Schools that teach programming and basic mechanics need a small tracked robot, supplied as a kit, that pupils build and then drive from a phone over WiFi. The schools run the robots for years and mend them themselves. A pupil with hand tools and a soldering iron must be able to build it, and a teacher must be able to replace one broken part during a lesson without discarding a larger assembly.

It runs indoors on dry classroom floors, vinyl, wood and short carpet, with much starting, stopping and turning on the spot. It will hit walls and table legs. Pupils will block the tracks and put cells in the wrong way round; neither may destroy the electronics. Two lamps at the front must be programmable.

The schools already own protected 18650 cells, 2.6 Ah, up to 18.9 mm across and 70 mm long, with separate chargers. Cells must change without tools. They also own NodeMCU WiFi modules with two 15-pin rows at 2.54 mm pitch. The rows are 22.86 mm apart on most and 27.94 mm on some.

The maker is an educational kit firm with an assembly room and regular suppliers for moulding, casting, machining, sheet metal, wire and rubber parts, printing, circuit boards and standard hardware.

| Need | Target or limit |
|---|---|
| Volume | 2,000 a year |
| Size, ready to drive | at most 200 wide, 220 long, 120 mm high |
| Mass without cells | at most 700 g |
| Supply | 11.1 V nominal |
| Running power | at most 7.8 W |
| Speed on a level floor | at least 0.5 m/s |
| Ramp | 15 degrees |
| Clearance under the body | at least 10 mm |
| Driving on one charge | at least 2 hours |
| Wall hit at full speed | no lasting bend |

---

**1. Loads to design for**

At the mass limit, with three cells of about 50 g, the robot weighs 0.85 kg, or 8.3 N. I assume that the tracks' own drag is 0.15 of the weight.

- Level floor: 0.15 × 8.3 = 1.25 N, or 0.63 N a track.
- 15 degree ramp: 8.3 × sin 15 + 1.25 = 3.4 N, or 1.7 N a track.
- Turning on the spot on carpet, friction 0.6: about 1.7 N a track.
- One wheel caught on an edge: the whole 8.3 N on the outer rim of an idler.

**2. Motors at opposite corners**

Each track needs its own motor so that the robot can steer by speed difference. I choose a 33 mm gear motor, 12 V and 350 rpm, which is 45.5 mm long with its solder tags.

Two of them end to end, with 4 mm for the leads, need 95 mm. The chassis has 72 mm between its sides. Widening it by 23 mm makes the robot 201 mm wide, over the limit. So the left motor drives at the rear and the right one at the front. The right running gear is the left one turned half round, and every running part is common to both sides.

The price is that, going forward, one track pulls along the floor and the other over the top. Straight running may need a trim in software.

**3. Wheel size, torque and speed**

A 20-tooth sprocket at 8.25 mm pitch has a pin radius of 26.4 mm. The axle stands 30 mm up, and the gearbox clears the floor by 13.5 mm. Sixteen teeth would leave 8.2 mm, below the limit.

- Ramp: 1.7 N × 26.4 mm = 0.045 N m, against 0.06 rated.
- Speed: the motor driver leaves about 9 V, for 250 rpm unloaded. At 165 mm a turn that is 0.69 m/s, and about 0.6 with the level-floor drag.

The motor's own bushes carry the sprocket, whose middle is 36 mm out from the gearbox face. This saves an outer bearing and makes bush wear a point to watch. Whether the bushes last for years of lessons has to be worked out before release.

**4. Tracks that can be mended one link at a time**

A one-piece rubber belt is quieter and grips better, but one tear scraps it. I choose moulded acetal links on 1.2 mm steel pins. One moulding serves both sides.

Forty-seven links measure 387.75 mm and the taut path is 386.4 mm, so the top run sags about 7.7 mm. The idler's M4 bolt can move 3.2 mm either way in its slot. A 46-link track would need 3.45 mm inward even when taut, and a 48-link track 4.1 mm outward for the same sag, so neither fits.

**5. Keeping the tracks on in a turn**

The sprocket has two rings of teeth. Their sides taper from 2.6 to 0.8 mm at the tip, which catches a link that arrives up to 1.4 mm aside. Two rows of horns on the links run between the idler's discs with about 0.5 mm at each rim. The rims have 1.5 mm chamfers to lead the horns in.

A waisted spool with teeth all round can't leave a simple mould in one piece. The sprocket is therefore two ABS halves, keyed together and held by one axial screw. The idler is two ABS discs pressed together on a taper.

**6. Wheel mountings**

An aluminium coupling joins shaft and sprocket. The shaft's end stops on the floor of its bore, which sets the track's line and leaves 1 mm to the motor's screw heads.

The idler turns on a 6 × 35 mm steel sleeve, which an M4 bolt clamps to the chassis. The wheel keeps 0.4 mm of end play however tight the bolt is. In the snag case the sleeve alone sees 8.3 N × 47 mm / 16 mm³ = 24 MPa.

**7. One bent chassis**

A moulded tub would need a large tool for 2,000 pieces a year. One 2 mm sheet of 5052-H32, 138 × 76 mm, with four ears folded down, holds both motors and both idlers. Moving a hole needs only a new cutting file.

**8. Cells, boards and wiring**

Three cells in series give 11.1 V. They lie side by side in a bought holder at the rear, open from above. An 82 mm main board would leave an 18.9 mm front cell only 0.15 mm to pass, and play at the posts can bring the board's corner 2.1 mm back. The board is therefore 4 mm shorter at the rear.

The 70 × 78 mm main board takes the WiFi module in sockets, with a third row for the wide type. It also carries an L293D driver, the power switch and a MOSFET that blocks reversed cells.

Wiring everything to that board would mean unplugging every lead to remove it. Instead it plugs into a small connection board on the deck, which has keyed sockets for the battery and both motors. A resettable 1.1 A fuse protects the battery, and one of 0.3 A each motor. A blocked motor takes 0.59 A of the driver's 0.6 until its fuse or the driver's thermal cut-out opens.

The motor leads rise through grommets. The plug's collar, 5.8 × 4.5 mm, is 7.3 mm across its corners and passes the 8 mm bore.

**9. A nose that meets the wall first**

The face board carries the two lamps and slopes down ahead of the tracks, on two aluminium brackets of 16 × 3 mm. I estimate 170 N on the nearer bracket in a full-speed corner hit, still to be tested. That gives 170 × 25 / 24 mm³ + 170 / 48 mm² = 181 MPa. The sheet typically yields at 193 but is guaranteed only to about 160, so the brackets must become wider or of a stronger alloy.

**Making**

- Chassis and brackets: laser-cut and bent; the chassis is anodised black.
- Links: injection-moulded acetal, with side cores for the pin holes.
- Pins: cold-headed from C10C wire.
- Sprocket halves and idler discs: injection-moulded ABS.
- Couplings: turned from 6061-T6, then milled and tapped.
- Three boards: 1.6 mm FR4, etched, routed and soldered.
- Bought: motors, cell holder, WiFi module, switch, connectors, grommets, standoffs, sleeves and screws.

**Assembly**

1. Solder the boards.
2. Fit grommets, holder, brackets, posts and connection board while the deck's underside is free. The motors will partly cover some of the nuts and screws.
3. Bolt each idler into the inner end of its slot.
4. Fit the motors and plug them in, then the couplings and sprockets.
5. Pin each track as a flat strip, wind it round the wheels and close it with one pin underneath.
6. Slide the idlers out until a slight sag remains, and tighten them from outside.
7. Fit the main board with one nut, then the module, ribbon and face board.

For service, a link comes out by its two pins, and a motor by its plug and two screws once the main board and its own track, sprocket and coupling are off.

**Check against the brief**

| Need | Verdict |
|---|---|
| Volume | Not yet shown: moulds only for the small repeated parts, but the cavities for 94 × 2,000 = 188,000 links a year are to be settled with the moulder |
| Size | Met: 178 × 195 × 100 mm, idlers fully out and ribbon included |
| Mass | Met: 550 g nominal; a piece-by-piece estimate gives about 610 g, to be weighed |
| Supply | Met: three cells, 11.1 V |
| Running power | Met at 11.1 V up to the ramp's torque: (2 × 0.25 + 0.16) A × 11.1 V = 7.3 W; missed with fresh cells, 0.66 A × 12.6 V = 8.3 W, and with both motors at rated torque, 8.4 W even at 11.1 V, which the regulator named below must bring down to 0.6 A × 8.5 V / 0.9 + 0.16 A × 12.6 V = 7.7 W, to be measured, as its efficiency of 0.9 is assumed |
| Speed | To be tested: about 0.6 m/s calculated, and 0.56 with the motors held at 8.5 V: 0.69 × 8.5 / 9, less 0.09 for the drag |
| Ramp | Torque met; grip to be tested, as hard acetal needs a friction of 0.27 |
| Clearance | Met: 13.5 mm |
| Driving time | Met: 2.6 Ah / 0.7 A = 3.7 h |
| Wall hit | Missed by the estimate, itself to be tested: 181 MPa at the bracket against a guaranteed 160, so its new width or alloy must be worked out; the deck under it is not worked out, nor is a hit on a track, which comes first in reverse, on a table leg to one side, or at more than about 15 degrees from square |
| Cells | Length and lifting out by hand met, width to be tested: the bays take 19.0 × 70.8 mm, but 0.1 mm across is within a moulding's tolerance, so the holder's supplier must confirm the width; the widest front cell clears the main board by 4.15 mm; 0.3 mm of play at each of two posts 10 mm apart can turn the board and bring a corner 35 × 0.6 / 10 = 2.1 mm back, and the straight play of the board's and the holder's screws takes up to 0.7 mm more, which leaves 4.15 - 2.1 - 0.7 = 1.35 mm |
| WiFi modules | Both row spacings provided; fit of the wide type to be tested |
| Blocked tracks, reversed cells | Blocked tracks missed: a blocked motor comes close to the L293D's limit, and the motor fuses for its successor are still to be chosen. Reversed cells to be tested: fuses and MOSFET are specified but not modelled |
| Front lamps | Two, each on its own module pin; current missed, as 30 mA / 2 = 15 mA is over the pin's 12 mA, so series resistors that hold it below that must be chosen |
| Build and repair | To be timed: a pupil's build with hand tools, and a motor change within one lesson |

Weak spots, of which I accept all but the first:

- The driver has no heat sink. With both motors at rated torque it loses an estimated 1.5 to 1.9 W, near its limit, so long climbs are out. On an open board it can burn a pupil's finger, so a MOSFET driver for at least 1 A a motor must replace the L293D. It passes on nearly the full battery voltage, 12.6 V with fresh cells, and the faster wall hit would bend the brackets. A step-down regulator must therefore hold the motors at 8.5 V, whatever a pupil programs, and the motor fuses have to be chosen again, as a blocked motor may no longer trip the driver's cut-out. Still to be worked out are the types of driver and regulator, their room and cooling on the main board, and a fuse that carries the 0.3 A of rated torque but opens at a blocked motor's 0.59 A × 8.5 V / 10.5 V = 0.48 A, where 10.5 V is what the L293D leaves of full cells.
- One nut and two plugs hold the main board, so its corners can give under a finger.
- The two motor plugs are alike and can be swapped, which upsets the steering but does no damage.
- Two of the deck's three spare holes lie under the cell holder, so there is little room for accessories.

The model that follows has neither the new driver, nor its regulator, nor the newly chosen motor fuses. I hold back its release for all three, for the stronger brackets and the lamps' series resistors, and until the life of the motors' bushes is worked out.

design.py (build123d, millimetres) builds the pieces and their assembly, and ends with product, the parts list, where each made piece names the folder of its shop programs. Its other words: bodies: what moves as one, the first standing still; joins: how the copies of a body hold; joints: a tree, each at 0 in the pose drawn; holds_by: the pair that keeps a setting, or hand, or load; loops: pins that close a linkage; rolls: how it runs on the floor; cables: drawn only; order: each copy with the way it comes from, and how far; show: about six seconds of the product at work; along: threaded on before the wire is fixed; yearly: how many are made in a year; spec: the ratings, loads, sizes and flows of such a product; drives: what moves each axis. Part 1 of 2:

FILE: design.py
"""WiFi tracked tank robot: bent chassis, two gear motors at opposite corners, link tracks, three boards.

x runs to the robot's right, y forward, z up. The right running gear is the left one turned half round.
"""

import math

from build123d import *


# Track. A link's x runs inward from the outer edge, its y along the track, its z toward the tread.
WIDTH = 178
WHEELBASE = 110.7
STAGGER = 4  # each idler stands this much further out than the sprocket across from it
PITCH, LINKS, TEETH = 8.25, 47, 20
PHASES = (7, 0)  # degrees from each sprocket's top to its first pin
LINK_W = 45
CLEAT_L, CLEAT_H, CREST_W, CLEAT_END_R = 42, 3.6, 2.2, 2.8
BAR_R = 1.6  # round underside of cleat and knuckles, on which the wheels bear
NOTCHES, NOTCH_W, NOTCH_DEPTH = (9.9, 20.9, 30.5), 2.8, 0.7
DIMPLE_X, DIMPLE_D, DIMPLE_DEPTH = 18.4, 1.3, 0.4
PLATE_T, PLATE_GAP = 1.2, 2.1
FINGERS = ((3.8, 9.8, 5, 8.8), (12.9, 20.5, 13.8, 19.5), (23.4, 29.8, 24.8, 28.4), (33.7, 40.7, 35.5, 39.7))  # root from, to; tip from, to
FINGER_H, RIB_W, RIB_H, CROSS_RIB_Y = 1.5, 0.8, 1.1, 5.1
HINGE_PLAY = 0.3
BRIDGE_Y, BRIDGE_W, BRIDGE_UNDER, BRIDGE_T, BRIDGE_LEG = 4.3, 1.2, 2, 0.9, 1
TAB_W, TAB_RIB_X = 4, 42.4
HORNS, HORN_H, HORN_ROOT, HORN_TIP = (10.2, 27.3), 5.5, (1.8, 3.6), (1.2, 1.6)
PIN_D, PIN_L, PIN_HEAD_D, PIN_HEAD_H, PIN_POINT = 1.2, 41, 2, 0.5, 0.3
PIN_TIGHT_D, PIN_FREE_D, PIN_KNURL_L = 1.19, 1.45, 2  # holes in cleat and knuckles, knurl under the head
KNUCKLE_HOLE_Y = PITCH - 0.11  # set back, so that a taut track keeps its pitch
PIN_RADIUS = PITCH / 2 / math.sin(math.pi / TEETH)
AXLE_Z = PIN_RADIUS + CLEAT_H
SPROCKET_Y = -(WHEELBASE - STAGGER) / 2
IDLER_Y = SPROCKET_Y + WHEELBASE

# Sprocket: two trumpets that meet at the waist
WHEEL_R, WHEEL_WALL, DRAFT, LEAST_DRAFT = 24.75, 1.8, 1, 0.6
SPROCKET_X, SPOOL_HALF, RING_T = -72.1, 16.2, 2.6
TOOTH_TIP_R, TOOTH_ROOT_W, TOOTH_FLANK, TOOTH_ROUND = 27.6, 5.6, 20, 1.2
TOOTH_TAPER_R, TOOTH_TIP_T = 25.5, 0.8  # both sides taper from the links' plates outward, and centre a track that is pushed aside in a turn
WAIST_R, FLARE_R, TRUMPET_R = 11.5, 18.5, 20
SPOKES, SPOKE_W, SPOKE_WEB, SPOKE_ROOT, COLLAR_H = 10, 3.6, 1.2, 7, 2.5
HUB_D, CAP_D, CAP_BORE, CAP_WALL = 11, 21, 10, 1.4
PILOT_D, PILOT_T, PILOT_H, KEY_W, SLIP = 17.8, 1.3, 2.5, 1.4, 0.1
SEAT_L, SEAT_LEAD = 6, 0.6  # the hub's mouth fits the coupling's flats closely, behind a lead-in
RIVETS_R, RIVET_D, RIVET_H = 22.3, 1.2, 0.4  # dummy bolt heads

# Coupling
COUPLING_D, COUPLING_L, COUPLING_EDGE = 12, 14, 0.4
TIP_D, TIP_FLATS, TIP_THREAD_L, TIP_DRILL_L = 7, 5.5, 8, 10
TIP_L = SPOOL_HALF + WHEEL_WALL  # through both halves of the sprocket: the screw draws its washer onto metal
COUPLING_X = SPROCKET_X + SPOOL_HALF + COUPLING_L  # its end toward the motor
LOCK_AT = 3  # lock screw from that end, set with thread lock; its key passes beside the track's cleats

# Idler: a wide and a narrow disc on one tube. It runs on a steel sleeve, which the bolt clamps to the ear between two washers.
IDLER_X, RIM_STEP, RIM_EDGE, TUBE_D, BOSS_L = -48.5, 1, 0.6, 9, 9.5
WIDE_RIM, NARROW_RIM, IDLER_GAP = 11.9, 5.2, 19.7  # the guide horns run in the gap
RIM_T, RIM_LEAD = 2.2, 1.5  # both rims are chamfered toward the gap, and lead the horns into it
AXLE_L, SLEEVE_BORE, SLEEVE_D, SLEEVE_L, END_PLAY = 45, 4.2, 6, 35, 0.2  # M4 bolt; the play at each end of the wheel
TUBE_BORE, RELIEF_D, LAND_FROM, LAND_TO = 6.2, 6.4, 1, 3.8  # each disc runs on a land of its bore
SHOULDER_D, SOCKET_L, SOCKET_TIGHT, GATE_ROOM, ROOT_R = 10.6, 9, 0.1, 0.6, 0.8  # a self-holding taper; the outer washer keeps the narrow disc on it
HEAD_SEAT, HEAD_BORE, DISH_R, DISH_DEPTH = 2, 9.6, 9, 2.5
STUDS, STUD_R, STUD_D, STUD_H = 6, 6.8, 1.8, 0.8  # dummy wheel nuts
TUBE_L = SLEEVE_L - 2 * END_PLAY - BOSS_L - HEAD_SEAT
TUBE_END = TUBE_L - GATE_ROOM
IDLER_OUTER_AT = WIDE_RIM + IDLER_GAP
IDLER_FLOOR = TUBE_L - IDLER_OUTER_AT

# Chassis
DECK_Z, DECK_L, CHASSIS_W, SHEET, BEND_R = 50, 138, 76, 2, 2
EAR_H, EAR_R = 30, 8
EAR_L, IDLER_SLOT, BUSH_PLAY = 44, (10.4, 4.4), 0.3  # the slot sets the track's slack
DECK_SLOTS = ((27, -54, 22), (-19, 41, 28), (10, 45, 24), (21, 41, 28))  # x, y, length
DECK_SLOT_W = 3.5
WIRE_HOLES = ((24, 3), (-24, 14))  # for the left and the right motor's leads
GROMMET_HOLE, GROMMET_BORE, GROMMET_D, GROMMET_FLANGE = 12, 8, 16, 2
SPARE_HOLES = ((-26, -62), (-26, -20), (26, 20))  # for accessories
DECK_HALF = CHASSIS_W / 2 - SHEET - BEND_R

# Gear motor 33GB-520
GEARBOX_D, GEARBOX_L, CAN_D, CAN_L, CAP_OD, CAP_L = 33, 16, 32.4, 20, 31.4, 3.5
TAG_L, TAG_W, TAG_T, TAG_R, TAG_TURN = 6, 2.6, 0.4, 12.5, -20
SHAFT_OFFSET, SHAFT_D, SHAFT_FLAT, SHAFT_L, BUSH_D, BUSH_H = 7, 5, 4.5, 14, 7, 2
MOTOR_HOLE_R, MOTOR_HOLE_ANGLE, MOTOR_THREAD_L = 13, 25, 5  # two M3
MOTOR_X = -CHASSIS_W / 2 + SHEET
COUPLING_BORE_L = COUPLING_X - MOTOR_X + SHAFT_L  # the shaft's end stops on the bore's flat floor, which sets the track's line
MOTOR_HOLES = [(SHAFT_OFFSET - s * MOTOR_HOLE_R * math.cos(math.radians(MOTOR_HOLE_ANGLE)), s * MOTOR_HOLE_R * math.sin(math.radians(MOTOR_HOLE_ANGLE))) for s in (1, -1)]  # forward and up from the shaft

# Holder for three 18650 cells, up to 18.9 across and from 65 long to 70 with a protection circuit
HOLDER_Y, HOLDER_L, HOLDER_W, HOLDER_H, HOLDER_WALL, HOLDER_FLOOR, HOLDER_R = -42.8, 77, 61, 21, 1.4, 2, 6
BAY_PITCH, CELL_Z = 19.8, 11.5
SIDE_T, SIDE_H, NOTCH_H, LIP_H, LIP_FROM, LIP_TO, LIP_LEAN, LIP_R = 1.2, 11, 12.5, 18.5, 10, 31, 1.6, 2.5
DIVIDER_T, DIVIDER_LOW, DIVIDER_SLOPE = 0.8, 12, (22, 32.5)
# Two screws in the holder's own holes and two in drilled ones, sunk so that no head touches a cell; their lock nuts are only run up snug
HOLDER_SCREWS, HEAD_BELOW = ((0, -BAY_PITCH), (0, BAY_PITCH), (24.5, 24), (24, 6.8)), 0.1
MARK_DEPTH, MARK_LINE, CELL_MARK, CELL_MARK_NUB, POLE_MARK_X, POLE_MARK_D = 0.15, 0.4, (20, 6), (2, 2.4), 15, 3.6
EJECTOR_X, EJECTOR_Y, EJECTOR_D, GATE_MARK_Z, GATE_MARK_D = 21.5, 5.5, 6, 5.4, 1.4
LEAD_X, LEAD_Z, LEAD_HOLE = 36.2, 3.2, 1.5  # the black lead leaves through the front wall
GROOVE_FROM, GROOVE_TO, GROOVE_MOUTH = (LEAD_X, -15), (29, HOLDER_W / 2), 5  # the red lead lies under the floor, away from cells and springs
SPRING_L, SPRING_BASE_R, SPRING_TIP_R, SPRING_TURNS, SPRING_WIRE = 13, 5.3, 2.8, 4, 0.6  # each turn sinks into the one before it, which leaves 70.8 for a cell
BUTTON_D, BUTTON_H, EYELET_D = 9, 1.2, 4
BUTTON_NECK_D = 7  # behind the rim, where a spring's end turn lies

# Boards. The main board's x counts from its middle, its y from MAIN_FROM behind its rear edge.
BOARD_W, BOARD_L, BOARD_T, BOARD_HOLE = 70, 82, 1.6, 3.2
GRID, HEADER_H, HEADER_PIN, CONTACT_GAP, PAD_HOLE = 2.54, 2.5, 0.64, 0.6, 1  # 0.1 inch headers and their sockets
MAIN_Y, MAIN_FROM, SIDE_HOLE_X = -13.4, 4, 28  # the front cell lifts out behind the board's edge, even when play at the posts turns the board
SPACER_L = 10  # hexagonal and tapped through, so that each level is fast before the next goes on
MAIN_POST, STRIP_POST = 36, 46  # along the main board; the second carries only the connection board
POSTS = (MAIN_POST, STRIP_POST)
MAIN_HOLES = [(0, y) for y in (21, MAIN_POST, 53, 70.6)] + [(s * SIDE_HOLE_X, y) for s in (1, -1) for y in (70.6, 77.5)]
BATTERY_PLUG, MOTOR_PLUG, LAMP_PLUG = (0, 14.6), (0, 58.7), (-10.4, 68.6)
MODULE_AT = (-16.9, 36.5)
MODULE_PINS, MODULE_ROWS = 15, (-6.5 * GRID, -4.5 * GRID, 4.5 * GRID)  # the first row takes the wide NodeMCU
MODULE_W, MODULE_L, MODULE_SOCKET = 25.6, 48.4, (5, 4)  # a socket's height, and how deep a pin enters
SWITCH_AT, SWITCH_SIZE, SWITCH_TRAVEL, SWITCH_LEVER, SWITCH_PITCH = (23.5, 14), (12.5, 5.5, 7), 3.5, (3, 3, 9), 4
CAPACITOR_D, CAPACITOR_L, CAPACITOR_PITCH, CAPACITOR_REACH = 8, 11.5, 3.5, 2.6
CAPACITOR_PADS = ((-20, 9.8, 0), (-17.4, 9.8, 180))  # between the two leads, and the turn
STRIP_W, STRIP_FROM, SPARE_PADS_Y = 11.5, 4.3, 7  # the connection board, in the main board's x and y
STRIP_TO, STRIP_SOCKET, WING_W, WING_FROM, WING_R, FUSE_Y, MOTOR_FUSE = 64, (8.5, 6.5), 24, 25, 1, 21.5, (8.5, 53)
# Keyed JST PH sockets at its edges, as ways, middle of the pins and the side that they face; the battery's plug fits neither motor's
LEAD_SOCKETS = ((3, (5.5, 31), 1), (2, (5.5, 41), 1), (2, (-5.5, 41), -1))  # battery, left motor, right motor
PH_PITCH, PH_PIN, PH_HOLE, PH_MARGIN, PH_BACK, PH_FRONT, PH_H, PH_WALL = 2, 0.5, 0.75, 1.95, 1.35, 6.25, 4.8, 0.5
PH_PLUG_L, PH_COLLAR, PH_DEPTH, PH_KEY, PH_GRIP, PH_WIRE = 6.85, 1.5, 4.85, 1.2, 0.04, 1.5
STRIP_Z = DECK_Z + SPACER_L
MAIN_Z = STRIP_Z + BOARD_T + SPACER_L
PLUG_L, PIN_POST, PIN_TAIL, PIN_STUB, LEAD_TAIL = 14, 6, 3, 0.2, 1.2
STACK_PIN = PIN_POST + PIN_TAIL - PIN_STUB  # pushed through their strip, the pins reach the connection board's sockets
MODULE_Z = MODULE_SOCKET[0] - MODULE_SOCKET[1] + PIN_POST + HEADER_H  # a USB plug passes over the lying capacitors

# Face board: its origin is the middle of its top edge, its y runs up the slope
FACE_W, FACE_TOP, FACE_LEAN = 72, (61.8, 96.8), 30
EYE_X, EYE_Y, EYE_HOLE, EYE_REACH, EYE_PAD_HOLE = 14, -19, 5.2, 6, 0.8
FACE_PLUG_Y, FACE_SCREW_Y = -34, -63
FACE_HOLES = [(0, y) for y in (-5, -42, -72)] + [(s * SIDE_HOLE_X, y) for s in (1, -1) for y in (-48, FACE_SCREW_Y)]
BRACKET_W, BRACKET_T, BRACKET_R, BRACKET_FOOT, BRACKET_END, BRACKET_CORNER = 16, 3, 4, 24, 5.5, 2  # they bear a corner's knock on a wall at full speed

# Fasteners
M2, M2_CLEAR, M3, M3_PITCH, M3_CLEAR, M4, M4_PITCH = 2, 2.4, 3, 0.5, 3.4, 4, 0.7
MOTOR_SCREW_L, BRACKET_SCREW_L, SUNK_SCREW_L, LOCK_SCREW_L, HUB_SCREW_L, POST_SCREWS_L = 6, 10, 8, 6, 8, (35, 20)
NUTS = {M2: (4, 1.6), M3: (5.5, 2.4)}  # ISO 4032: across flats, height
FLANGE_NUT, FLANGE_D, FLANGE_T = (7, 4.6), 10, 0.8  # M4; its teeth hold it on the ear while the bolt is drawn tight from outside
COLLARS = {M2: (3.8, 3.2, 0.6), M3: (5.2, 4.4, 1.6)}  # ISO 10511, round the nylon ring: foot, top, height
AXLE_WASHER, HUB_WASHER, WAVE_WASHER = (4.3, 9, 0.8), (3.2, 9, 0.8), (3.2, 7, 0.5)  # ISO 7089, ISO 7093, DIN 137 pressed flat: bore, outside, thickness
CAP_HEADS = {M3: (5.5, 2.5), M4: (7, 3)}  # ISO 4762: head, key
PAN_D, PAN_H = 5.6, 2.4  # ISO 7045 M3
SUNK_D, SUNK_H, SUNK_KEY = 4.48, 1.24, 1.3  # ISO 10642 M2

ON = (Align.CENTER, Align.CENTER, Align.MIN)
UNDER = (Align.CENTER, Align.CENTER, Align.MAX)
FROM_MOUTH = (Align.CENTER, Align.MIN, Align.CENTER)


def drafted(height, angle=DRAFT):
    return height * math.tan(math.radians(angle))


def row(count):
    """Places of a header's pins about its middle."""
    return [(k - (count - 1) / 2) * GRID for k in range(count)]


# ---------------------------------------------------------------- track


def track_pins(phase):
    """y and z of a track's pins as it lies on the left: over the sagging top run, round the idler, along the floor and round the sprocket."""

    def run(sag):
        sag_r = ((WHEELBASE / 2) ** 2 + sag**2) / (2 * sag) - PIN_RADIUS
        lean = math.asin(WHEELBASE / 2 / (sag_r + PIN_RADIUS))
        wrap = PIN_RADIUS * (math.pi + lean)
        length = 2 * wrap + WHEELBASE + 2 * lean * sag_r

        def point(s):
            s %= length
            if s < wrap:
                a = s / PIN_RADIUS - lean
                return -PIN_RADIUS * math.sin(a), PIN_RADIUS * math.cos(a)
            if s < wrap + WHEELBASE:
                return s - wrap, -PIN_RADIUS
            if s < 2 * wrap + WHEELBASE:
                a = (s - wrap - WHEELBASE) / PIN_RADIUS
                return WHEELBASE + PIN_RADIUS * math.sin(a), -PIN_RADIUS * math.cos(a)
            a = lean - (s - 2 * wrap - WHEELBASE) / sag_r
            return WHEELBASE / 2 + sag_r * math.sin(a), PIN_RADIUS - sag + sag_r * (1 - math.cos(a))

        start = s = PIN_RADIUS * (lean + math.radians(phase))
        pins = [point(s)]
        for _ in range(LINKS):
            step = PITCH
            for _ in range(6):
                step *= PITCH / math.dist(point(s - step), pins[-1])
            s -= step
            pins.append(point(s))
        return pins[:-1], start - s - length

    low, high = 1, PIN_RADIUS
    for _ in range(40):  # the top run sags until the loop closes
        sag = (low + high) / 2
        pins, spare = run(sag)
        low, high = (sag, high) if spare > 0 else (low, sag)
    return [(SPROCKET_Y + y, AXLE_Z + z) for y, z in pins]


def link_hollows():
    """What is open from the link's inner side: the pockets for the next knuckles, and the room for a tooth under the bridge."""
    neck = BAR_R + HINGE_PLAY
    with BuildPart() as hollows:
        with BuildSketch(Plane.XY.offset(neck)):
            for _, _, tip_from, tip_to in FINGERS:
                with Locations(((tip_from + tip_to) / 2, 0)):
                    Rectangle(tip_to - tip_from + 2 * HINGE_PLAY, 2 * neck)
        extrude(amount=-2 * neck, taper=-DRAFT)
        with BuildSketch(Plane.YZ.offset(FINGERS[2][1])), Locations((BRIDGE_Y, 0)):
            Trapezoid(BRIDGE_W + 2 * HINGE_PLAY, BRIDGE_UNDER, 90 - 4 * DRAFT, align=(Align.CENTER, Align.MIN))
        extrude(amount=FINGERS[3][0] - FINGERS[2][1])
    return hollows.part


def make_track_link():
    root, neck, end = BAR_R - RIB_W / 2, BAR_R + HINGE_PLAY, PITCH - PLATE_GAP
    window_from, window_to, tab_from = FINGERS[2][1], FINGERS[3][0], FINGERS[3][1]
    shoulder = math.sqrt(CLEAT_H**2 - (CREST_W / 2) ** 2)
    hollows = link_hollows()
    with BuildPart() as link:
        # cleat over the hinge, with rounded ends and a notched, dimpled crest
        with BuildSketch(Plane.YZ):
            with BuildLine():
                ThreePointArc((-BAR_R, 0), (0, -BAR_R), (BAR_R, 0))
                Line((BAR_R, 0), (CREST_W / 2, shoulder))
                ThreePointArc((CREST_W / 2, shoulder), (0, CLEAT_H), (-CREST_W / 2, shoulder))
                Line((-CREST_W / 2, shoulder), (-BAR_R, 0))
            make_face()
        extrude(amount=CLEAT_L)
        with BuildSketch(Plane.XZ) as side:
            with Locations((0, CLEAT_H + RIB_W / 4)):
                Rectangle(CLEAT_L, 2 * CLEAT_H, align=(Align.MIN, Align.MAX))
            fillet(side.vertices().group_by(Axis.Y)[-1], CLEAT_END_R)
            with Locations(*[(x, CLEAT_H) for x in NOTCHES]):
                Rectangle(NOTCH_W, 2 * NOTCH_DEPTH, mode=Mode.SUBTRACT)
        extrude(amount=PITCH, both=True, mode=Mode.INTERSECT)
        with Locations((DIMPLE_X, 0, CLEAT_H)):
            Cylinder(DIMPLE_D / 2, 2 * DIMPLE_DEPTH, mode=Mode.SUBTRACT)
        # plate, with the window for the sprocket's tooth and the tab at the inner edge
        with BuildSketch():
            for x0, x1, y0 in ((FINGERS[0][0], window_from, root), (window_to, tab_from, root), (tab_from, LINK_W, end - TAB_W)):
                with Locations((x0, y0)):
                    Rectangle(x1 - x0, end - y0, align=Align.MIN)
        extrude(amount=PLATE_T / 2, both=True)
        # cross ribs, and the tab's rim
        with BuildSketch():
            with Locations((FINGERS[0][3], CROSS_RIB_Y)):
                Rectangle(FINGERS[2][2] - FINGERS[0][3], RIB_W, align=(Align.MIN, Align.CENTER))
            for x in (TAB_RIB_X, LINK_W):
                with Locations((x, end)):
                    Rectangle(RIB_W, TAB_W, align=Align.MAX)
            with Locations((LINK_W, end)):
                Rectangle(LINK_W - FINGERS[3][3], RIB_W, align=Align.MAX)
        extrude(amount=RIB_H)
        # tapered fingers with raised edges, each ending in a knuckle
        with BuildSketch(Plane.XY.offset(-PLATE_T / 2)):
            for a, b, c, d in FINGERS:
                Polygon((a, root), (b, root), (b, neck), (d, end), (d, PITCH), (c, PITCH), (c, end), (a, neck), align=None)
        extrude(amount=PLATE_T / 2 + FINGER_H)
        with BuildSketch(Plane.XY.offset(PLATE_T / 2)):
            for a, b, c, d in FINGERS:
                Polygon((a + RIB_W, neck), (b - RIB_W, neck), (d - RIB_W, end), (c + RIB_W, end), align=None)
        extrude(amount=FINGER_H, mode=Mode.SUBTRACT)
        for _, _, c, d in FINGERS:
            with Locations(((c + d) / 2, PITCH, 0)):
                Cylinder(BAR_R, d - c, rotation=(0, 90, 0))
        # bridge across the window
        with Locations(((window_from + window_to) / 2, BRIDGE_Y, 0)):
            Box(window_to - window_from + 2 * BRIDGE_LEG, BRIDGE_W, BRIDGE_UNDER + BRIDGE_T, align=ON)
        add(hollows, mode=Mode.SUBTRACT)
        # guide horns
        for x in HORNS:
            with BuildSketch(Plane.XY.offset(-PLATE_T / 2)), Locations((x, PITCH / 2)):
                Rectangle(*HORN_ROOT)
            with BuildSketch(Plane.XY.offset(-HORN_H)), Locations((x, PITCH / 2)):
                Rectangle(*HORN_TIP)
            loft(ruled=True)
        for y, d in ((0, PIN_TIGHT_D), (KNUCKLE_HOLE_Y, PIN_FREE_D)):
            with Locations((LINK_W / 2, y, 0)):
                Cylinder(d / 2, LINK_W, rotation=(0, 90, 0), mode=Mode.SUBTRACT)
    return link.part


PIN_PROFILE = [(0, -PIN_L), (PIN_D / 2 - PIN_POINT / 2, -PIN_L), (PIN_D / 2, PIN_POINT - PIN_L), (PIN_D / 2, 0), (PIN_HEAD_D / 2, 0), (PIN_HEAD_D / 2, PIN_HEAD_H), (0, PIN_HEAD_H)]


def make_track_pin():
    with BuildPart() as pin:
        with BuildSketch(Plane.XZ):
            Polygon(*PIN_PROFILE, align=None)
        revolve(axis=Axis.Z)
    return pin.part


# ---------------------------------------------------------------- wheels

FLARE_Z, RING_Z = SPOOL_HALF - RING_T, SPOOL_HALF - RING_T / 2
TRUMPET_CENTRE = RadiusArc((WAIST_R, 0), (FLARE_R, FLARE_Z), TRUMPET_R).edge().arc_center


def trumpet_inside(z):
    return TRUMPET_CENTRE.X - math.sqrt((TRUMPET_R + WHEEL_WALL) ** 2 - (z - TRUMPET_CENTRE.Y) ** 2)


def spool():
    """A sprocket half while it is solid, from the waist at z = 0 to its toothed ring."""
    with BuildPart() as solid:
        with BuildSketch(Plane.XZ):
            with BuildLine():
                RadiusArc((WAIST_R, 0), (FLARE_R, FLARE_Z), TRUMPET_R)
                Polyline((FLARE_R, FLARE_Z), (WHEEL_R, FLARE_Z), (WHEEL_R, SPOOL_HALF), (0, SPOOL_HALF), (0, 0), (WAIST_R, 0))
            make_face()
        revolve(axis=Axis.Z)
    return solid.part


def tooth():
    """On the x axis, with the ring's middle at z = 0."""
    base = WHEEL_R - RING_T / 10
    tip = TOOTH_ROOT_W / 2 - drafted(TOOTH_TIP_R - base, TOOTH_FLANK)
    with BuildPart() as one:
        with BuildSketch() as flanks:
            Polygon((base, -TOOTH_ROOT_W / 2), (TOOTH_TIP_R, -tip), (TOOTH_TIP_R, tip), (base, TOOTH_ROOT_W / 2), align=None)
            fillet(flanks.vertices().group_by(Axis.X)[-1], TOOTH_ROUND)
        extrude(amount=RING_T / 2, both=True)
        with BuildSketch(Plane.XZ):
            Polygon((TOOTH_TIP_R, TOOTH_TIP_T / 2), (TOOTH_TIP_R, RING_T / 2), (TOOTH_TAPER_R, RING_T / 2), align=None)
            mirror(about=Plane.XZ)
        extrude(amount=TOOTH_ROOT_W, both=True, mode=Mode.SUBTRACT)
    return one.part


def trumpet(floor, hub_d):
    """The spool with its teeth, hollowed down to a floor round a hub."""
    solid, one = spool(), tooth()
    with BuildPart() as half:
        add(solid)
        with Locations((0, 0, RING_Z)), PolarLocations(0, TEETH):
            add(one)
        with BuildSketch(Plane.XZ):
            with BuildLine():
                low, mouth = (trumpet_inside(floor), floor), (trumpet_inside(SPOOL_HALF), SPOOL_HALF)
                RadiusArc(low, mouth, TRUMPET_R + WHEEL_WALL)
                Polyline(mouth, (hub_d / 2, SPOOL_HALF), (hub_d / 2 + drafted(SPOOL_HALF - floor), floor), low)
            make_face()
        revolve(axis=Axis.Z, mode=Mode.SUBTRACT)
        with Locations((0, 0, SPOOL_HALF)), PolarLocations(RIVETS_R, TEETH):
            Cylinder(RIVET_D / 2, RIVET_H, align=ON)
    return half.part


def tip_room(z, length, wider_by=0):
    """Room for the coupling's tip, from its true size at z; it widens toward the other end."""
    with BuildPart() as room:
        for height, more in ((z, 0), (z + length, wider_by)):
            with BuildSketch(Plane.XY.offset(height)):
                Circle(TIP_D / 2 + more)
                Rectangle(TIP_FLATS + 2 * more, 2 * TIP_D, mode=Mode.INTERSECT)
        loft(ruled=True)
    return room.part


def hub_relief():
    """The inner half's bore, from its seat to the waist."""
    return tip_room(SPOOL_HALF - SEAT_L, SEAT_L - SPOOL_HALF, drafted(SPOOL_HALF - SEAT_L, LEAST_DRAFT))


def cap_seat():
    """The outer half's hole for the flats, with its lead-in at the waist."""
    return [tip_room(SEAT_LEAD, WHEEL_WALL - SEAT_LEAD), tip_room(SEAT_LEAD, -SEAT_LEAD, SEAT_LEAD / 2)]


def make_sprocket_inner():
    body = trumpet(WHEEL_WALL, HUB_D)
    bore = [hub_relief(), tip_room(SPOOL_HALF - SEAT_L, SEAT_L - SEAT_LEAD), tip_room(SPOOL_HALF - SEAT_LEAD, SEAT_LEAD, SEAT_LEAD / 2)]
    with BuildPart() as half:
        add(body)
        add(bore, mode=Mode.SUBTRACT)
        # pilot for the outer half, slotted for its keys
        with BuildSketch():
            Circle((PILOT_D - 2 * SLIP) / 2)
            Circle((PILOT_D - 2 * SLIP) / 2 - PILOT_T, mode=Mode.SUBTRACT)
            Rectangle(2 * PILOT_D, KEY_W + 2 * SLIP, mode=Mode.SUBTRACT)
        extrude(amount=-PILOT_H)
    return half.part


def cap_hollow():
    """The two pockets in the outer half's hub, with a key between them at each side."""
    with BuildPart() as hollow:
        with BuildSketch():
            Circle(PILOT_D / 2)
            Circle(CAP_BORE / 2 + CAP_WALL - drafted(SPOOL_HALF), mode=Mode.SUBTRACT)
            Rectangle(2 * PILOT_D, KEY_W, mode=Mode.SUBTRACT)
        extrude(amount=SPOOL_HALF - WHEEL_WALL, taper=LEAST_DRAFT)
    return hollow.part


def make_sprocket_outer():
    body, solid, hollow, seat = trumpet(SPOKE_ROOT, CAP_D), spool(), cap_hollow(), cap_seat()
    mouth = trumpet_inside(SPOOL_HALF)
    with BuildPart() as webs:
        with BuildSketch(Plane.XY.offset(SPOOL_HALF - RIM_STEP)), PolarLocations((CAP_D / 2 + mouth) / 2, SPOKES):
            Rectangle(mouth - CAP_D / 2 + WHEEL_WALL, SPOKE_WEB)
        extrude(amount=SPOKE_ROOT + RIM_STEP - SPOOL_HALF - WHEEL_WALL / 2, taper=-DRAFT)
        add(solid, mode=Mode.INTERSECT)
    with BuildPart() as half:
        add(body)
        # windows between the spokes
        with BuildSketch(Plane.XY.offset(COLLAR_H)):
            Circle(mouth - WHEEL_WALL / 2)
            Circle(CAP_D / 2 + drafted(SPOOL_HALF - COLLAR_H), mode=Mode.SUBTRACT)
            with PolarLocations(mouth / 2, SPOKES):
                Rectangle(mouth, SPOKE_W, mode=Mode.SUBTRACT)
        extrude(amount=SPOOL_HALF, taper=-DRAFT, mode=Mode.SUBTRACT)
        add(webs.part)
        add(hollow, mode=Mode.SUBTRACT)
        with Locations((0, 0, WHEEL_WALL)):
            Cone(CAP_BORE / 2 - drafted(SPOOL_HALF), CAP_BORE / 2, SPOOL_HALF, align=ON, mode=Mode.SUBTRACT)
        add(seat, mode=Mode.SUBTRACT)
    return half.part


def make_idler_inner():
    """The wide disc, with the tube whose shoulder the narrow disc is pressed against."""
    rim_in, tread, web = WHEEL_R - RIM_T, WHEEL_R - drafted(WIDE_RIM - RIM_LEAD, LEAST_DRAFT), RIM_STEP + WHEEL_WALL
    tube, shoulder, seat = TUBE_D / 2, SHOULDER_D / 2, TUBE_L - SOCKET_L
    roots = [(tube, RIM_STEP), (rim_in - drafted(WIDE_RIM), web), (shoulder + drafted(seat), web)]
    with BuildPart() as disc:
        with BuildSketch(Plane.XZ) as section:
            Polygon(
                (RELIEF_D / 2 + drafted(BOSS_L), -BOSS_L), (tube - drafted(BOSS_L), -BOSS_L), roots[0], (rim_in - RIM_EDGE, RIM_STEP), (rim_in, 0),
                (WHEEL_R - RIM_EDGE, 0), (WHEEL_R, RIM_EDGE), (tread, WIDE_RIM - RIM_LEAD), (tread - RIM_LEAD, WIDE_RIM), (rim_in, WIDE_RIM), roots[1],
                roots[2], (shoulder, seat), (tube + drafted(TUBE_END - RIM_EDGE - seat, LEAST_DRAFT), seat), (tube, TUBE_END - RIM_EDGE), (tube - RIM_EDGE / 4, TUBE_END),
                (TUBE_BORE / 2 + drafted(TUBE_END - LAND_TO, LEAST_DRAFT), TUBE_END), (TUBE_BORE / 2, LAND_TO), (TUBE_BORE / 2, LAND_FROM), (RELIEF_D / 2, LAND_FROM - RIM_EDGE), align=None)
            fillet([section.vertices().sort_by_distance(root)[0] for root in roots], ROOT_R)
        revolve(axis=Axis.Z)
        with Locations((0, 0, RIM_STEP)), PolarLocations(STUD_R, STUDS):
            Cylinder(STUD_D / 2, STUD_H, align=UNDER)
    return disc.part


def make_idler_outer():
    """The narrow, dished disc; the bolt's head lies in its hub."""
    rim_in, tread, face = WHEEL_R - RIM_T, WHEEL_R - drafted(NARROW_RIM - RIM_LEAD), NARROW_RIM - RIM_STEP
    hub_face, mouth, socket = face - DISH_DEPTH, IDLER_FLOOR - SOCKET_L, (TUBE_D - SOCKET_TIGHT) / 2
    hub, nose = socket + WHEEL_WALL, GATE_ROOM + RIM_EDGE
    roots = [(hub + drafted(hub_face - mouth), hub_face - WHEEL_WALL), (rim_in - drafted(NARROW_RIM), face - WHEEL_WALL)]
    with BuildPart() as disc:
        with BuildSketch(Plane.XZ) as section:
            Polygon(
                (TUBE_BORE / 2, IDLER_FLOOR), (socket - drafted(nose, LEAST_DRAFT), IDLER_FLOOR), (socket + drafted(SOCKET_L - nose - RIM_EDGE, LEAST_DRAFT), mouth + RIM_EDGE),
                (socket + RIM_EDGE / 2, mouth), (hub, mouth), roots[0],
                (DISH_R, hub_face - WHEEL_WALL), roots[1], (rim_in, 0), (tread - RIM_LEAD, 0), (tread, RIM_LEAD),
                (WHEEL_R, NARROW_RIM - RIM_EDGE), (WHEEL_R - RIM_EDGE, NARROW_RIM), (rim_in, NARROW_RIM), (rim_in - RIM_EDGE, face), (DISH_R, hub_face),
                (HEAD_BORE / 2 + drafted(hub_face - IDLER_FLOOR), hub_face), (HEAD_BORE / 2, IDLER_FLOOR + HEAD_SEAT), (TUBE_BORE / 2, IDLER_FLOOR + HEAD_SEAT), align=None)
            fillet([section.vertices().sort_by_distance(root)[0] for root in roots], ROOT_R)
        revolve(axis=Axis.Z)
        with Locations((0, 0, hub_face)), PolarLocations(STUD_R, STUDS):
            Cylinder(STUD_D / 2, STUD_H, align=ON)
    return disc.part


def make_coupling():
    """From the motor's end at z = 0. The lock screw lies along x."""
    top = COUPLING_L + TIP_L
    with BuildPart() as coupling:
        Cylinder(COUPLING_D / 2, COUPLING_L, align=ON)
        chamfer(coupling.edges().filter_by(GeomType.CIRCLE), COUPLING_EDGE)
        Cylinder(TIP_D / 2, top, align=ON)
        chamfer(coupling.edges().group_by(Axis.Z)[-1], COUPLING_EDGE)
        with Locations(*[(s * (TIP_FLATS + TIP_D) / 2, 0, COUPLING_L) for s in (1, -1)]):
            Box(TIP_D, TIP_D, TIP_L, align=ON, mode=Mode.SUBTRACT)
        Cylinder(SHAFT_D / 2, COUPLING_BORE_L, align=ON, mode=Mode.SUBTRACT)
        Cone(SHAFT_D / 2 + COUPLING_EDGE, SHAFT_D / 2, COUPLING_EDGE, align=ON, mode=Mode.SUBTRACT)
        with Locations((0, 0, top)):
            Cylinder(M3 / 2, TIP_THREAD_L, align=UNDER, mode=Mode.SUBTRACT)
            Cylinder((M3 - M3_PITCH) / 2, TIP_DRILL_L, align=UNDER, mode=Mode.SUBTRACT)
        with Locations(Location((0, 0, LOCK_AT), (0, 90, 0))):
            Cylinder(M3 / 2, COUPLING_D, align=ON, mode=Mode.SUBTRACT)
    return coupling.part


# ---------------------------------------------------------------- chassis

FACE_SLOPE = math.tan(math.radians(FACE_LEAN))
BRACKET_KNEE = FACE_TOP[0] + (FACE_TOP[1] - DECK_Z - BRACKET_T) * FACE_SLOPE  # where its two outer faces meet
BRACKET_LEG = -FACE_SCREW_Y - (FACE_TOP[1] - DECK_Z - BRACKET_T) / math.cos(math.radians(FACE_LEAN))  # from there to the face's screw
DECK_HOLES = [
    (M2_CLEAR, [(x, HOLDER_Y + y) for x, y in HOLDER_SCREWS]),
    (M3_CLEAR, [*[(0, MAIN_Y + y) for y in POSTS], *[(s * SIDE_HOLE_X, BRACKET_KNEE - BRACKET_FOOT) for s in (1, -1)], *SPARE_HOLES]),
    (GROMMET_HOLE, WIRE_HOLES),
]
# y, z, length and width of the openings in the left ears
EAR_HOLES = [(SPROCKET_Y, AXLE_Z, BUSH_D + BUSH_PLAY, BUSH_D + BUSH_PLAY), *[(SPROCKET_Y + y, AXLE_Z + z, M3_CLEAR, M3_CLEAR) for y, z in MOTOR_HOLES], (IDLER_Y, AXLE_Z, *IDLER_SLOT), (IDLER_Y - EAR_L / 2, AXLE_Z, M3_CLEAR, M3_CLEAR)]


def make_chassis():
    with BuildPart() as chassis:
        with BuildSketch(Plane.XZ) as section:
            with Locations((0, DECK_Z - EAR_H)):
                RectangleRounded(CHASSIS_W, 2 * EAR_H, BEND_R + SHEET)
                RectangleRounded(CHASSIS_W - 2 * SHEET, 2 * (EAR_H - SHEET), BEND_R, mode=Mode.SUBTRACT)
                Rectangle(CHASSIS_W, EAR_H, align=(Align.CENTER, Align.MAX), mode=Mode.SUBTRACT)
        extrude(amount=DECK_L / 2, both=True)
        with Locations(*[(s * (DECK_HALF + EAR_H / 2), 0, DECK_Z) for s in (1, -1)]):
            Box(EAR_H, DECK_L - 2 * EAR_L, EAR_H, align=UNDER, mode=Mode.SUBTRACT)
        fillet(chassis.edges().filter_by(Axis.X).group_by(Axis.Z)[0], EAR_R)
        for side in (1, -1):
            with BuildSketch(Plane.YZ.offset(-side * CHASSIS_W / 2)):
                for y, z, length, width in EAR_HOLES:
                    with Locations((side * y, z)):
                        SlotOverall(length, width) if length > width else Circle(width / 2)
            extrude(amount=side * SHEET, mode=Mode.SUBTRACT)
        with BuildSketch(Plane.XY.offset(DECK_Z)):
            for d, places in DECK_HOLES:
                with Locations(*places):
                    Circle(d / 2)
            for x, y, length in DECK_SLOTS:
                with Locations((x, y)):
                    SlotOverall(length, DECK_SLOT_W, rotation=90)
        extrude(amount=-SHEET, mode=Mode.SUBTRACT)
    return chassis.part


def make_bracket():
    """The foot's underside lies on z = 0, the knee at y = 0; the leg slopes down with the face board."""
    down = Vector(math.sin(math.radians(FACE_LEAN)), -math.cos(math.radians(FACE_LEAN)))
    inward, knee = Vector(down.Y, -down.X), Vector(0, BRACKET_T)
    toe, heel = knee + down * (BRACKET_LEG + BRACKET_END), -BRACKET_FOOT - BRACKET_END
    inner_knee = Vector(-drafted(BRACKET_T, (90 - FACE_LEAN) / 2), 0)
    with BuildPart() as bracket:
        with BuildSketch(Plane.YZ) as section:
            Polygon((heel, 0), inner_knee, toe + inward * BRACKET_T, toe, knee, (heel, BRACKET_T), align=None)
            fillet(section.vertices().sort_by_distance(inner_knee)[0], BRACKET_R)
            fillet(section.vertices().sort_by_distance(knee)[0], BRACKET_R + BRACKET_T)
        extrude(amount=BRACKET_W / 2, both=True)
        fillet(bracket.edges().filter_by(lambda e: abs(e.length - BRACKET_T) < 0.001 and e.geom_type == GeomType.LINE), BRACKET_CORNER)
        screw = knee + down * BRACKET_LEG
        with Locations((0, -BRACKET_FOOT, 0), Location((0, screw.X, screw.Y), (FACE_LEAN - 90, 0, 0))):
            Cylinder(M3_CLEAR / 2, 4 * BRACKET_T, mode=Mode.SUBTRACT)
    return bracket.part


def make_grommet():
    """The deck's top is z = 0."""
    with BuildPart() as grommet:
        with Locations((0, 0, GROMMET_FLANGE / 2), (0, 0, -SHEET - GROMMET_FLANGE / 2)):
            Cylinder(GROMMET_D / 2, GROMMET_FLANGE)
        fillet(grommet.edges().filter_by(GeomType.CIRCLE), 0.4 * GROMMET_FLANGE)
        Cylinder(GROMMET_HOLE / 2, SHEET, align=UNDER)
        Cylinder(GROMMET_BORE / 2, GROMMET_D, mode=Mode.SUBTRACT)
    return grommet.part


# ---------------------------------------------------------------- gear motor: the face on z = 0, the shaft on the z axis, the body toward +x


def make_gearbox():
    with BuildPart() as box:
        with Locations((SHAFT_OFFSET, 0, 0)):
            Cylinder(GEARBOX_D / 2, GEARBOX_L, align=UNDER)
        chamfer(box.edges().filter_by(GeomType.CIRCLE), 0.5)
        Cylinder(BUSH_D / 2, BUSH_H, align=ON)
        Cylinder(SHAFT_D / 2, GEARBOX_L, mode=Mode.SUBTRACT)
        with Locations((0, 0, -GEARBOX_L / 2)):
            Cylinder(BUSH_D / 2 + 1, 2, align=UNDER, mode=Mode.SUBTRACT)
        with Locations(*[(x, -y) for x, y in MOTOR_HOLES]):
            Cylinder(M3 / 2, MOTOR_THREAD_L, align=UNDER, mode=Mode.SUBTRACT)
        with Locations((SHAFT_OFFSET, 0, 0)), PolarLocations(GEARBOX_D / 2, 2, 90):
            Box(3, 4, 3, align=UNDER, mode=Mode.SUBTRACT)
    return box.part


def make_motor_can():
    with BuildPart() as can:
        with Locations((SHAFT_OFFSET, 0, -GEARBOX_L)):
            Cylinder(CAN_D / 2, CAN_L, align=UNDER)
        fillet(can.edges().group_by(Axis.Z)[-1], 1.2)
        with Locations((SHAFT_OFFSET, 0, -GEARBOX_L - CAN_L)), PolarLocations(CAN_D / 2, 4, 45):
            Box(1.6, 2.5, 2, align=ON, mode=Mode.SUBTRACT)
    return can.part


def make_motor_cap():
    with BuildPart() as cap:
        with Locations((SHAFT_OFFSET, 0, -GEARBOX_L - CAN_L)):
            Cylinder(CAP_OD / 2, CAP_L, align=UNDER)
            fillet(cap.edges().group_by(Axis.Z)[0], 0.8)
            Cylinder(5, CAP_L + 2.5, align=UNDER)
    return cap.part


def make_motor_tags():
    with BuildPart() as tags:
        with Locations((SHAFT_OFFSET, 0, -GEARBOX_L - CAN_L - CAP_L)), PolarLocations(TAG_R, 2, TAG_TURN):
            Box(TAG_T, TAG_W, TAG_L, align=UNDER)
            with Locations((0, 0, TAG_W / 2 - TAG_L)):
                Cylinder(TAG_W / 4, TAG_T, rotation=(0, 90, 0), mode=Mode.SUBTRACT)
    return tags.part


def make_motor_shaft():
    with BuildPart() as shaft:
        with Locations((0, 0, -GEARBOX_L / 2 - 0.1)):
            Cylinder(SHAFT_D / 2 - 0.015, GEARBOX_L / 2 + 0.1 + SHAFT_L, align=ON)
            Cylinder(BUSH_D / 2 + 0.8, 1.8, align=UNDER)
        chamfer(shaft.edges().group_by(Axis.Z)[-1], COUPLING_EDGE)
        with Locations((SHAFT_FLAT, 0, 2 * BUSH_H)):
            Box(SHAFT_D, SHAFT_D, SHAFT_L, align=ON, mode=Mode.SUBTRACT)
    return shaft.part


# ---------------------------------------------------------------- cell holder

END_X = HOLDER_L / 2 - HOLDER_WALL
BAYS = ((-BAY_PITCH, -1), (0, 1), (BAY_PITCH, -1))  # y of each cell, and the end with its spring
GROOVE_WAY = (Vector(GROOVE_TO) - Vector(GROOVE_FROM)).normalized()


def make_holder_tray():
    side_y = HOLDER_W / 2 - SIDE_T
    with BuildPart() as sides:
        with BuildSketch(Plane.YZ):
            with BuildLine():
                Polyline((side_y, NOTCH_H), (side_y, 0), (HOLDER_W / 2, 0), (HOLDER_W / 2, NOTCH_H))
                TangentArc((HOLDER_W / 2, NOTCH_H), (HOLDER_W / 2 - LIP_LEAN, LIP_H + 0.5), tangent=(0, 1))
                Line((HOLDER_W / 2 - LIP_LEAN, LIP_H + 0.5), (side_y - LIP_LEAN, LIP_H + 0.5))
                TangentArc((side_y, NOTCH_H), (side_y - LIP_LEAN, LIP_H + 0.5), tangent=(0, 1))
            make_face()
        extrude(amount=END_X, both=True)
        with BuildSketch(Plane.XZ) as lips:
            Polygon((0, 0), (END_X, 0), (END_X, SIDE_H), (LIP_TO, SIDE_H), (LIP_TO, LIP_H), (LIP_FROM + 0.5, LIP_H), (LIP_FROM - 0.5, NOTCH_H), (0, NOTCH_H), align=None)
            fillet(lips.vertices().group_by(Axis.Y)[-1], LIP_R)
            mirror(about=Plane.YZ)
        extrude(amount=HOLDER_W, both=True, mode=Mode.INTERSECT)
        mirror(about=Plane.XZ)
    with BuildPart() as tray:
        Box(HOLDER_L, HOLDER_W, HOLDER_H, align=ON)
        fillet(tray.edges().filter_by(Axis.X).group_by(Axis.Z)[-1], HOLDER_R)
        with Locations((0, 0, HOLDER_FLOOR)):
            Box(2 * END_X, HOLDER_W, HOLDER_H, align=ON, mode=Mode.SUBTRACT)
        add(sides.part)
        for y in (-BAY_PITCH / 2, BAY_PITCH / 2):
            with BuildSketch(Plane.XZ.offset(y)):
                Polygon((0, 0), (END_X, 0), (END_X, LIP_H), (DIVIDER_SLOPE[1], LIP_H), (DIVIDER_SLOPE[0], DIVIDER_LOW), (0, DIVIDER_LOW), align=None)
                mirror(about=Plane.YZ)
            extrude(amount=DIVIDER_T / 2, both=True)
        # moulded into each bay's floor: the outline of a cell between its poles; and the marks of ejectors and gate
        with BuildSketch(Plane.XY.offset(HOLDER_FLOOR)):
            for y, end in BAYS:
                for inset, mode in ((0, Mode.ADD), (2 * MARK_LINE, Mode.SUBTRACT)):
                    with Locations((0, y)):
                        Rectangle(CELL_MARK[0] - inset, CELL_MARK[1] - inset, mode=mode)
                        with Locations((-end * CELL_MARK[0] / 2, 0)):
                            Rectangle(2 * CELL_MARK_NUB[0] - inset, CELL_MARK_NUB[1] - inset, mode=mode)
                        with GridLocations(2 * POLE_MARK_X, 0, 2, 1):
                            Circle((POLE_MARK_D - inset) / 2, mode=mode)
                with Locations((-end * POLE_MARK_X, y)):
                    Rectangle(POLE_MARK_D / 2, MARK_LINE)
                with Locations((0, y)), GridLocations(2 * POLE_MARK_X, 0, 2, 1):
                    Rectangle(MARK_LINE, POLE_MARK_D / 2)
            with GridLocations(2 * EJECTOR_X, 2 * EJECTOR_Y, 2, 2):
                Circle(EJECTOR_D / 2)
        extrude(amount=-MARK_DEPTH, mode=Mode.SUBTRACT)
        with Locations((0, -HOLDER_W / 2, GATE_MARK_Z)):
            Cylinder(GATE_MARK_D / 2, 2 * MARK_DEPTH, rotation=(90, 0, 0), mode=Mode.SUBTRACT)
        with Locations(*[(x, y, HOLDER_FLOOR) for x, y in HOLDER_SCREWS]):
            Cone(M2 / 2, SUNK_D / 2 + HEAD_BELOW, SUNK_H + HEAD_BELOW, align=UNDER, mode=Mode.SUBTRACT)
            Cylinder(M2_CLEAR / 2, HOLDER_FLOOR, align=UNDER, mode=Mode.SUBTRACT)
        with Locations(*[(0, y, CELL_Z) for y, _ in BAYS]):
            Cylinder(EYELET_D / 2, HOLDER_L, rotation=(0, 90, 0), mode=Mode.SUBTRACT)
        with Locations(*[(s * (END_X - SPRING_WIRE / 2), s * BAY_PITCH / 2, CELL_Z) for s in (1, -1)]):
            Box(SPRING_WIRE, 2 * DIVIDER_T, SPRING_WIRE, mode=Mode.SUBTRACT)
        # ways for the two leads
        with Locations(Location((-LEAD_X, HOLDER_W / 2, LEAD_Z), (90, 0, 0))):
            Cylinder(LEAD_HOLE / 2, 2 * SIDE_T, align=ON, mode=Mode.SUBTRACT)
        with Locations(Plane(GROOVE_FROM, x_dir=GROOVE_WAY, z_dir=(0, 0, 1))):
            for length, depth in ((HOLDER_W, LEAD_HOLE), (GROOVE_MOUTH, HOLDER_FLOOR)):
                Box(length, LEAD_HOLE, depth, align=(Align.MIN, Align.CENTER, Align.MIN), mode=Mode.SUBTRACT)
    return tray.part


def make_holder_contact():
    """A button riveted through the end wall, whose inner face is z = 0. Its rim clamps a spring's wire to the wall."""
    with BuildPart() as contact:
        Cylinder(BUTTON_D / 2, BUTTON_H, align=ON)
        fillet(contact.edges().group_by(Axis.Z)[-1], BUTTON_H * 0.8)
        with BuildSketch():
            Circle(BUTTON_D)
            Circle(BUTTON_NECK_D / 2, mode=Mode.SUBTRACT)
        extrude(amount=SPRING_WIRE, mode=Mode.SUBTRACT)
        Cylinder(EYELET_D / 2, HOLDER_WALL, align=UNDER)
        Cylinder(EYELET_D / 2 + 0.4, BUTTON_H + 0.4, align=ON)
        with Locations((0, 0, -HOLDER_WALL)):
            Cylinder(EYELET_D / 2 + 0.6, 0.3, align=UNDER)
        Cylinder(EYELET_D / 4, 2 * BUTTON_D, mode=Mode.SUBTRACT)
    return contact.part


def make_holder_strap():
    """The wire that runs on from a spring along the end wall, through the divider, and behind the rim of the next bay's button."""
    with BuildPart() as strap:
        with Locations((SPRING_BASE_R + SPRING_WIRE / 2, 0, SPRING_WIRE / 2)):
            Cylinder(SPRING_WIRE / 2, BAY_PITCH - SPRING_BASE_R - (SPRING_WIRE + BUTTON_NECK_D) / 2, rotation=(0, 90, 0), align=ON)
    return strap.part


def make_holder_spring():
    """Conical; at its wide end a flat turn closes round the button's neck, and is caught behind the rim."""
    seat, low = (BUTTON_NECK_D + SPRING_WIRE) / 2, SPRING_WIRE / 2
    with BuildPart() as spring:
        with BuildLine() as coil:
            TangentArc((seat, 0, low), (-seat, 0, low), tangent=(0, 1, 0))
            TangentArc((-seat, 0, low), (SPRING_BASE_R, 0, low), tangent=(0, -1, 0))
            steps = 12 * SPRING_TURNS
            Spline(*[Vector(SPRING_BASE_R + (SPRING_TIP_R - SPRING_BASE_R) * k / steps, 0, 0).rotate(Axis.Z, 30 * k) + (0, 0, low + SPRING_L * ((k / steps) + (1 - math.cos(math.pi * k / steps))) / 3) for k in range(steps + 1)], tangents=2 * [(0, 1, 0)], tangent_scalars=(1, 1))
        with BuildSketch(Plane.XZ), Locations((seat, low)):
            Circle(SPRING_WIRE / 2)
        sweep(path=coil.line)
    return spring.part


# ---------------------------------------------------------------- boards and what is plugged or soldered to them


def across(at, count):
    return [(at[0] + x, at[1]) for x in row(count)]


MODULE_PADS = [[(MODULE_AT[0] + x, MODULE_AT[1] + y) for y in row(MODULE_PINS)] for x in MODULE_ROWS]
SWITCH_PADS = [(SWITCH_AT[0] + k * SWITCH_PITCH, SWITCH_AT[1]) for k in (-1, 0, 1)]
CAPACITOR_HOLES = [[(x, y + s * CAPACITOR_PITCH / 2) for s in (-1, 1)] for x, y, _ in CAPACITOR_PADS]
EYE_PADS = [across((s * EYE_X, EYE_Y - EYE_REACH), 2) for s in (-1, 1)]

def board(width, y_from, y_to, holes):
    """A bare board with its holes, as pairs of a diameter and its places."""
    with BuildPart() as plate:
        with BuildSketch():
            with Locations((0, (y_from + y_to) / 2)):
                Rectangle(width, y_to - y_from)
            for d, places in holes:
                with Locations(*places):
                    Circle(d / 2, mode=Mode.SUBTRACT)
        extrude(amount=BOARD_T)
    return plate.part


def make_main_board():
    pads = sum(MODULE_PADS + CAPACITOR_HOLES, []) + SWITCH_PADS + across(BATTERY_PLUG, 2) + across(MOTOR_PLUG, 4) + across(LAMP_PLUG, 4)
    return board(BOARD_W, MAIN_FROM, BOARD_L, [(BOARD_HOLE, MAIN_HOLES), (PAD_HOLE, pads)])


def lead_pins(ways):
    return [(k - (ways - 1) / 2) * PH_PITCH for k in range(ways)]


def make_connection_board():
    """A narrow tail, and two wings for the sockets of the leads."""
    pads = across(BATTERY_PLUG, 2) + across(MOTOR_PLUG, 4) + across((0, SPARE_PADS_Y), 4)
    pins = [(x, y + pin) for ways, (x, y), _ in LEAD_SOCKETS for pin in lead_pins(ways)]
    full = board(WING_W, STRIP_FROM, STRIP_TO, [(BOARD_HOLE, [(0, y) for y in POSTS]), (PAD_HOLE, pads), (PH_HOLE, pins)])
    with BuildPart() as plate:
        add(full)
        with BuildSketch(), GridLocations(STRIP_W + WING_W, 0, 2, 1):
            RectangleRounded(WING_W, 2 * WING_FROM, WING_R)
        extrude(amount=BOARD_T, mode=Mode.SUBTRACT)
    return plate.part


def make_face_board():
    """Its top side faces the robot."""
    return board(FACE_W, -BOARD_L, 0, [(BOARD_HOLE, FACE_HOLES), (EYE_HOLE, [(s * EYE_X, EYE_Y) for s in (1, -1)]), (EYE_PAD_HOLE, sum(EYE_PADS, [])), (PAD_HOLE, across((0, FACE_PLUG_Y), 3))])


def make_header(count, above, below):
    """A strip of pins along x that stands on z = 0; the pins reach above the strip and below its foot."""
    with BuildPart() as header:
        with BuildSketch(), GridLocations(GRID, 0, count, 1) as places:
            Rectangle(GRID, GRID)
            with Locations(*[(sx * GRID / 2, sy * GRID / 2) for sx in (1, -1) for sy in (1, -1)]):
                Rectangle(0.5, 0.5, rotation=45, mode=Mode.SUBTRACT)
        extrude(amount=HEADER_H)
        with Locations(*[(x, 0, -below) for x in row(count)]):
            Box(HEADER_PIN, HEADER_PIN, below + HEADER_H + above, align=ON)
    return header.part


def make_socket(count, height, depth):
    with BuildPart() as socket:
        Box(count * GRID, HEADER_H, height, align=ON)
        with GridLocations(GRID, 0, count, 1):
            Box(HEADER_PIN, HEADER_PIN / 2, BOARD_T + LEAD_TAIL, align=UNDER)
            with Locations((0, 0, height)):
                Box(CONTACT_GAP, CONTACT_GAP, depth, align=UNDER, mode=Mode.SUBTRACT)
                Box(1.5, 1.5, 0.8, align=UNDER, mode=Mode.SUBTRACT)
    return socket.part


def make_plug():
    """Single-way crimp housing of the ribbon."""
    with BuildPart() as plug:
        Box(HEADER_H, HEADER_H, PLUG_L, align=ON)
        Box(CONTACT_GAP, CONTACT_GAP, PLUG_L / 2, align=ON, mode=Mode.SUBTRACT)
        with Locations((0, 0, PLUG_L)):
            Box(1.7, 1.7, 3, align=UNDER, mode=Mode.SUBTRACT)
        with Locations((0, HEADER_H / 2, PLUG_L / 2)):
            Box(1.4, 0.6, 4, mode=Mode.SUBTRACT)
    return plug.part


def make_lead_socket(ways):
    """JST PH, side entry: it stands on z = 0 with its legs on the x axis, and opens toward -y."""
    width = (ways - 1) * PH_PITCH + 2 * PH_MARGIN
    with BuildPart() as socket:
        with Locations((0, -PH_FRONT, PH_H / 2)):
            Box(width, PH_FRONT + PH_BACK, PH_H, align=FROM_MOUTH)
            Box(width - 2 * PH_WALL, PH_DEPTH, PH_H - 2 * PH_WALL, align=FROM_MOUTH, mode=Mode.SUBTRACT)
            with Locations((0, 0, PH_H / 2)):
                Box(PH_KEY, PH_DEPTH, 2 * PH_WALL, align=FROM_MOUTH, mode=Mode.SUBTRACT)
        with GridLocations(PH_PITCH, 0, ways, 1):
            Box(PH_PIN, PH_PIN, BOARD_T + LEAD_TAIL, align=UNDER)
            with Locations((0, PH_COLLAR - PH_FRONT, PH_H / 2)):
                Box(PH_PIN, PH_DEPTH, PH_PIN, align=FROM_MOUTH)
    return socket.part


def make_lead_plug(ways):
    """JST PH crimp housing as it lies in its socket; the rib on top lets it in only one way up."""
    width, nose = (ways - 1) * PH_PITCH + 2 * PH_MARGIN, PH_DEPTH - PH_FRONT
    with BuildPart() as plug:
        with Locations((0, nose - PH_PLUG_L, PH_H / 2)):
            Box(width - 2 * (PH_WALL + SLIP), PH_PLUG_L, PH_H - 2 * (PH_WALL + SLIP), align=FROM_MOUTH)
            Box(width - SLIP, PH_COLLAR, PH_H - 3 * SLIP, align=FROM_MOUTH)
            with Locations((0, 0, PH_H / 4)):
                Box(PH_KEY - 2 * SLIP, PH_PLUG_L, PH_H / 2 - 3 * SLIP, align=FROM_MOUTH)
            with GridLocations(PH_PITCH, 0, ways, 1):
                Box(PH_WIRE, PH_COLLAR, PH_WIRE, align=FROM_MOUTH, mode=Mode.SUBTRACT)
                with Locations((0, PH_PLUG_L - PH_DEPTH, 0)):
                    Box(PH_PIN - PH_GRIP, PH_DEPTH, PH_PIN - PH_GRIP, align=FROM_MOUTH, mode=Mode.SUBTRACT)
    return plug.part


# NodeMCU: the underside of its board is z = 0, the USB socket faces -y
RADIO_Y, RADIO_SIZE, SHIELD_Y, SHIELD_SIZE = 12.2, (16, 24, 0.8), 9, (12, 15, 2.4)
USB_SIZE, KEY_X, KEY_Y = (7.6, 5.6, 2.7), 6.6, -20.8
SHIELD_NOTCH_X, SHIELD_NOTCH, USB_LATCH_PITCH, USB_LATCH_Y, USB_LATCH = 1.6, (4, 0.6, 1.2), 4.6, -22.6, (0.7, 1, 1)
MODULE_HOLE_INSET, TANTALUM_AT, TANTALUM_SIZE = 2.5, (-7.6, -3.2), (2.8, 3.5, 1.9)
SMALL_PARTS, SMALL_PITCH, SMALL_Y = 9, 2, -9
ANTENNA_Y, ANTENNA_SIZE, MEANDERS, MEANDER_PITCH, MEANDER_TRACE, RADIO_PADS, RADIO_PITCH = 20.8, (13, 5), 6, 2.1, 0.5, 8, 2
CHIPS = (((0, -13.2), (5, 5, 0.9)), ((0.8, -4.2), (3.5, 6.5, 1.6)), ((7.3, -4.5), (3, 2.6, 1.1)), ((7, -13.5), (2.9, 1.3, 1)), ((-7.5, -14), (1.3, 2.9, 1)))
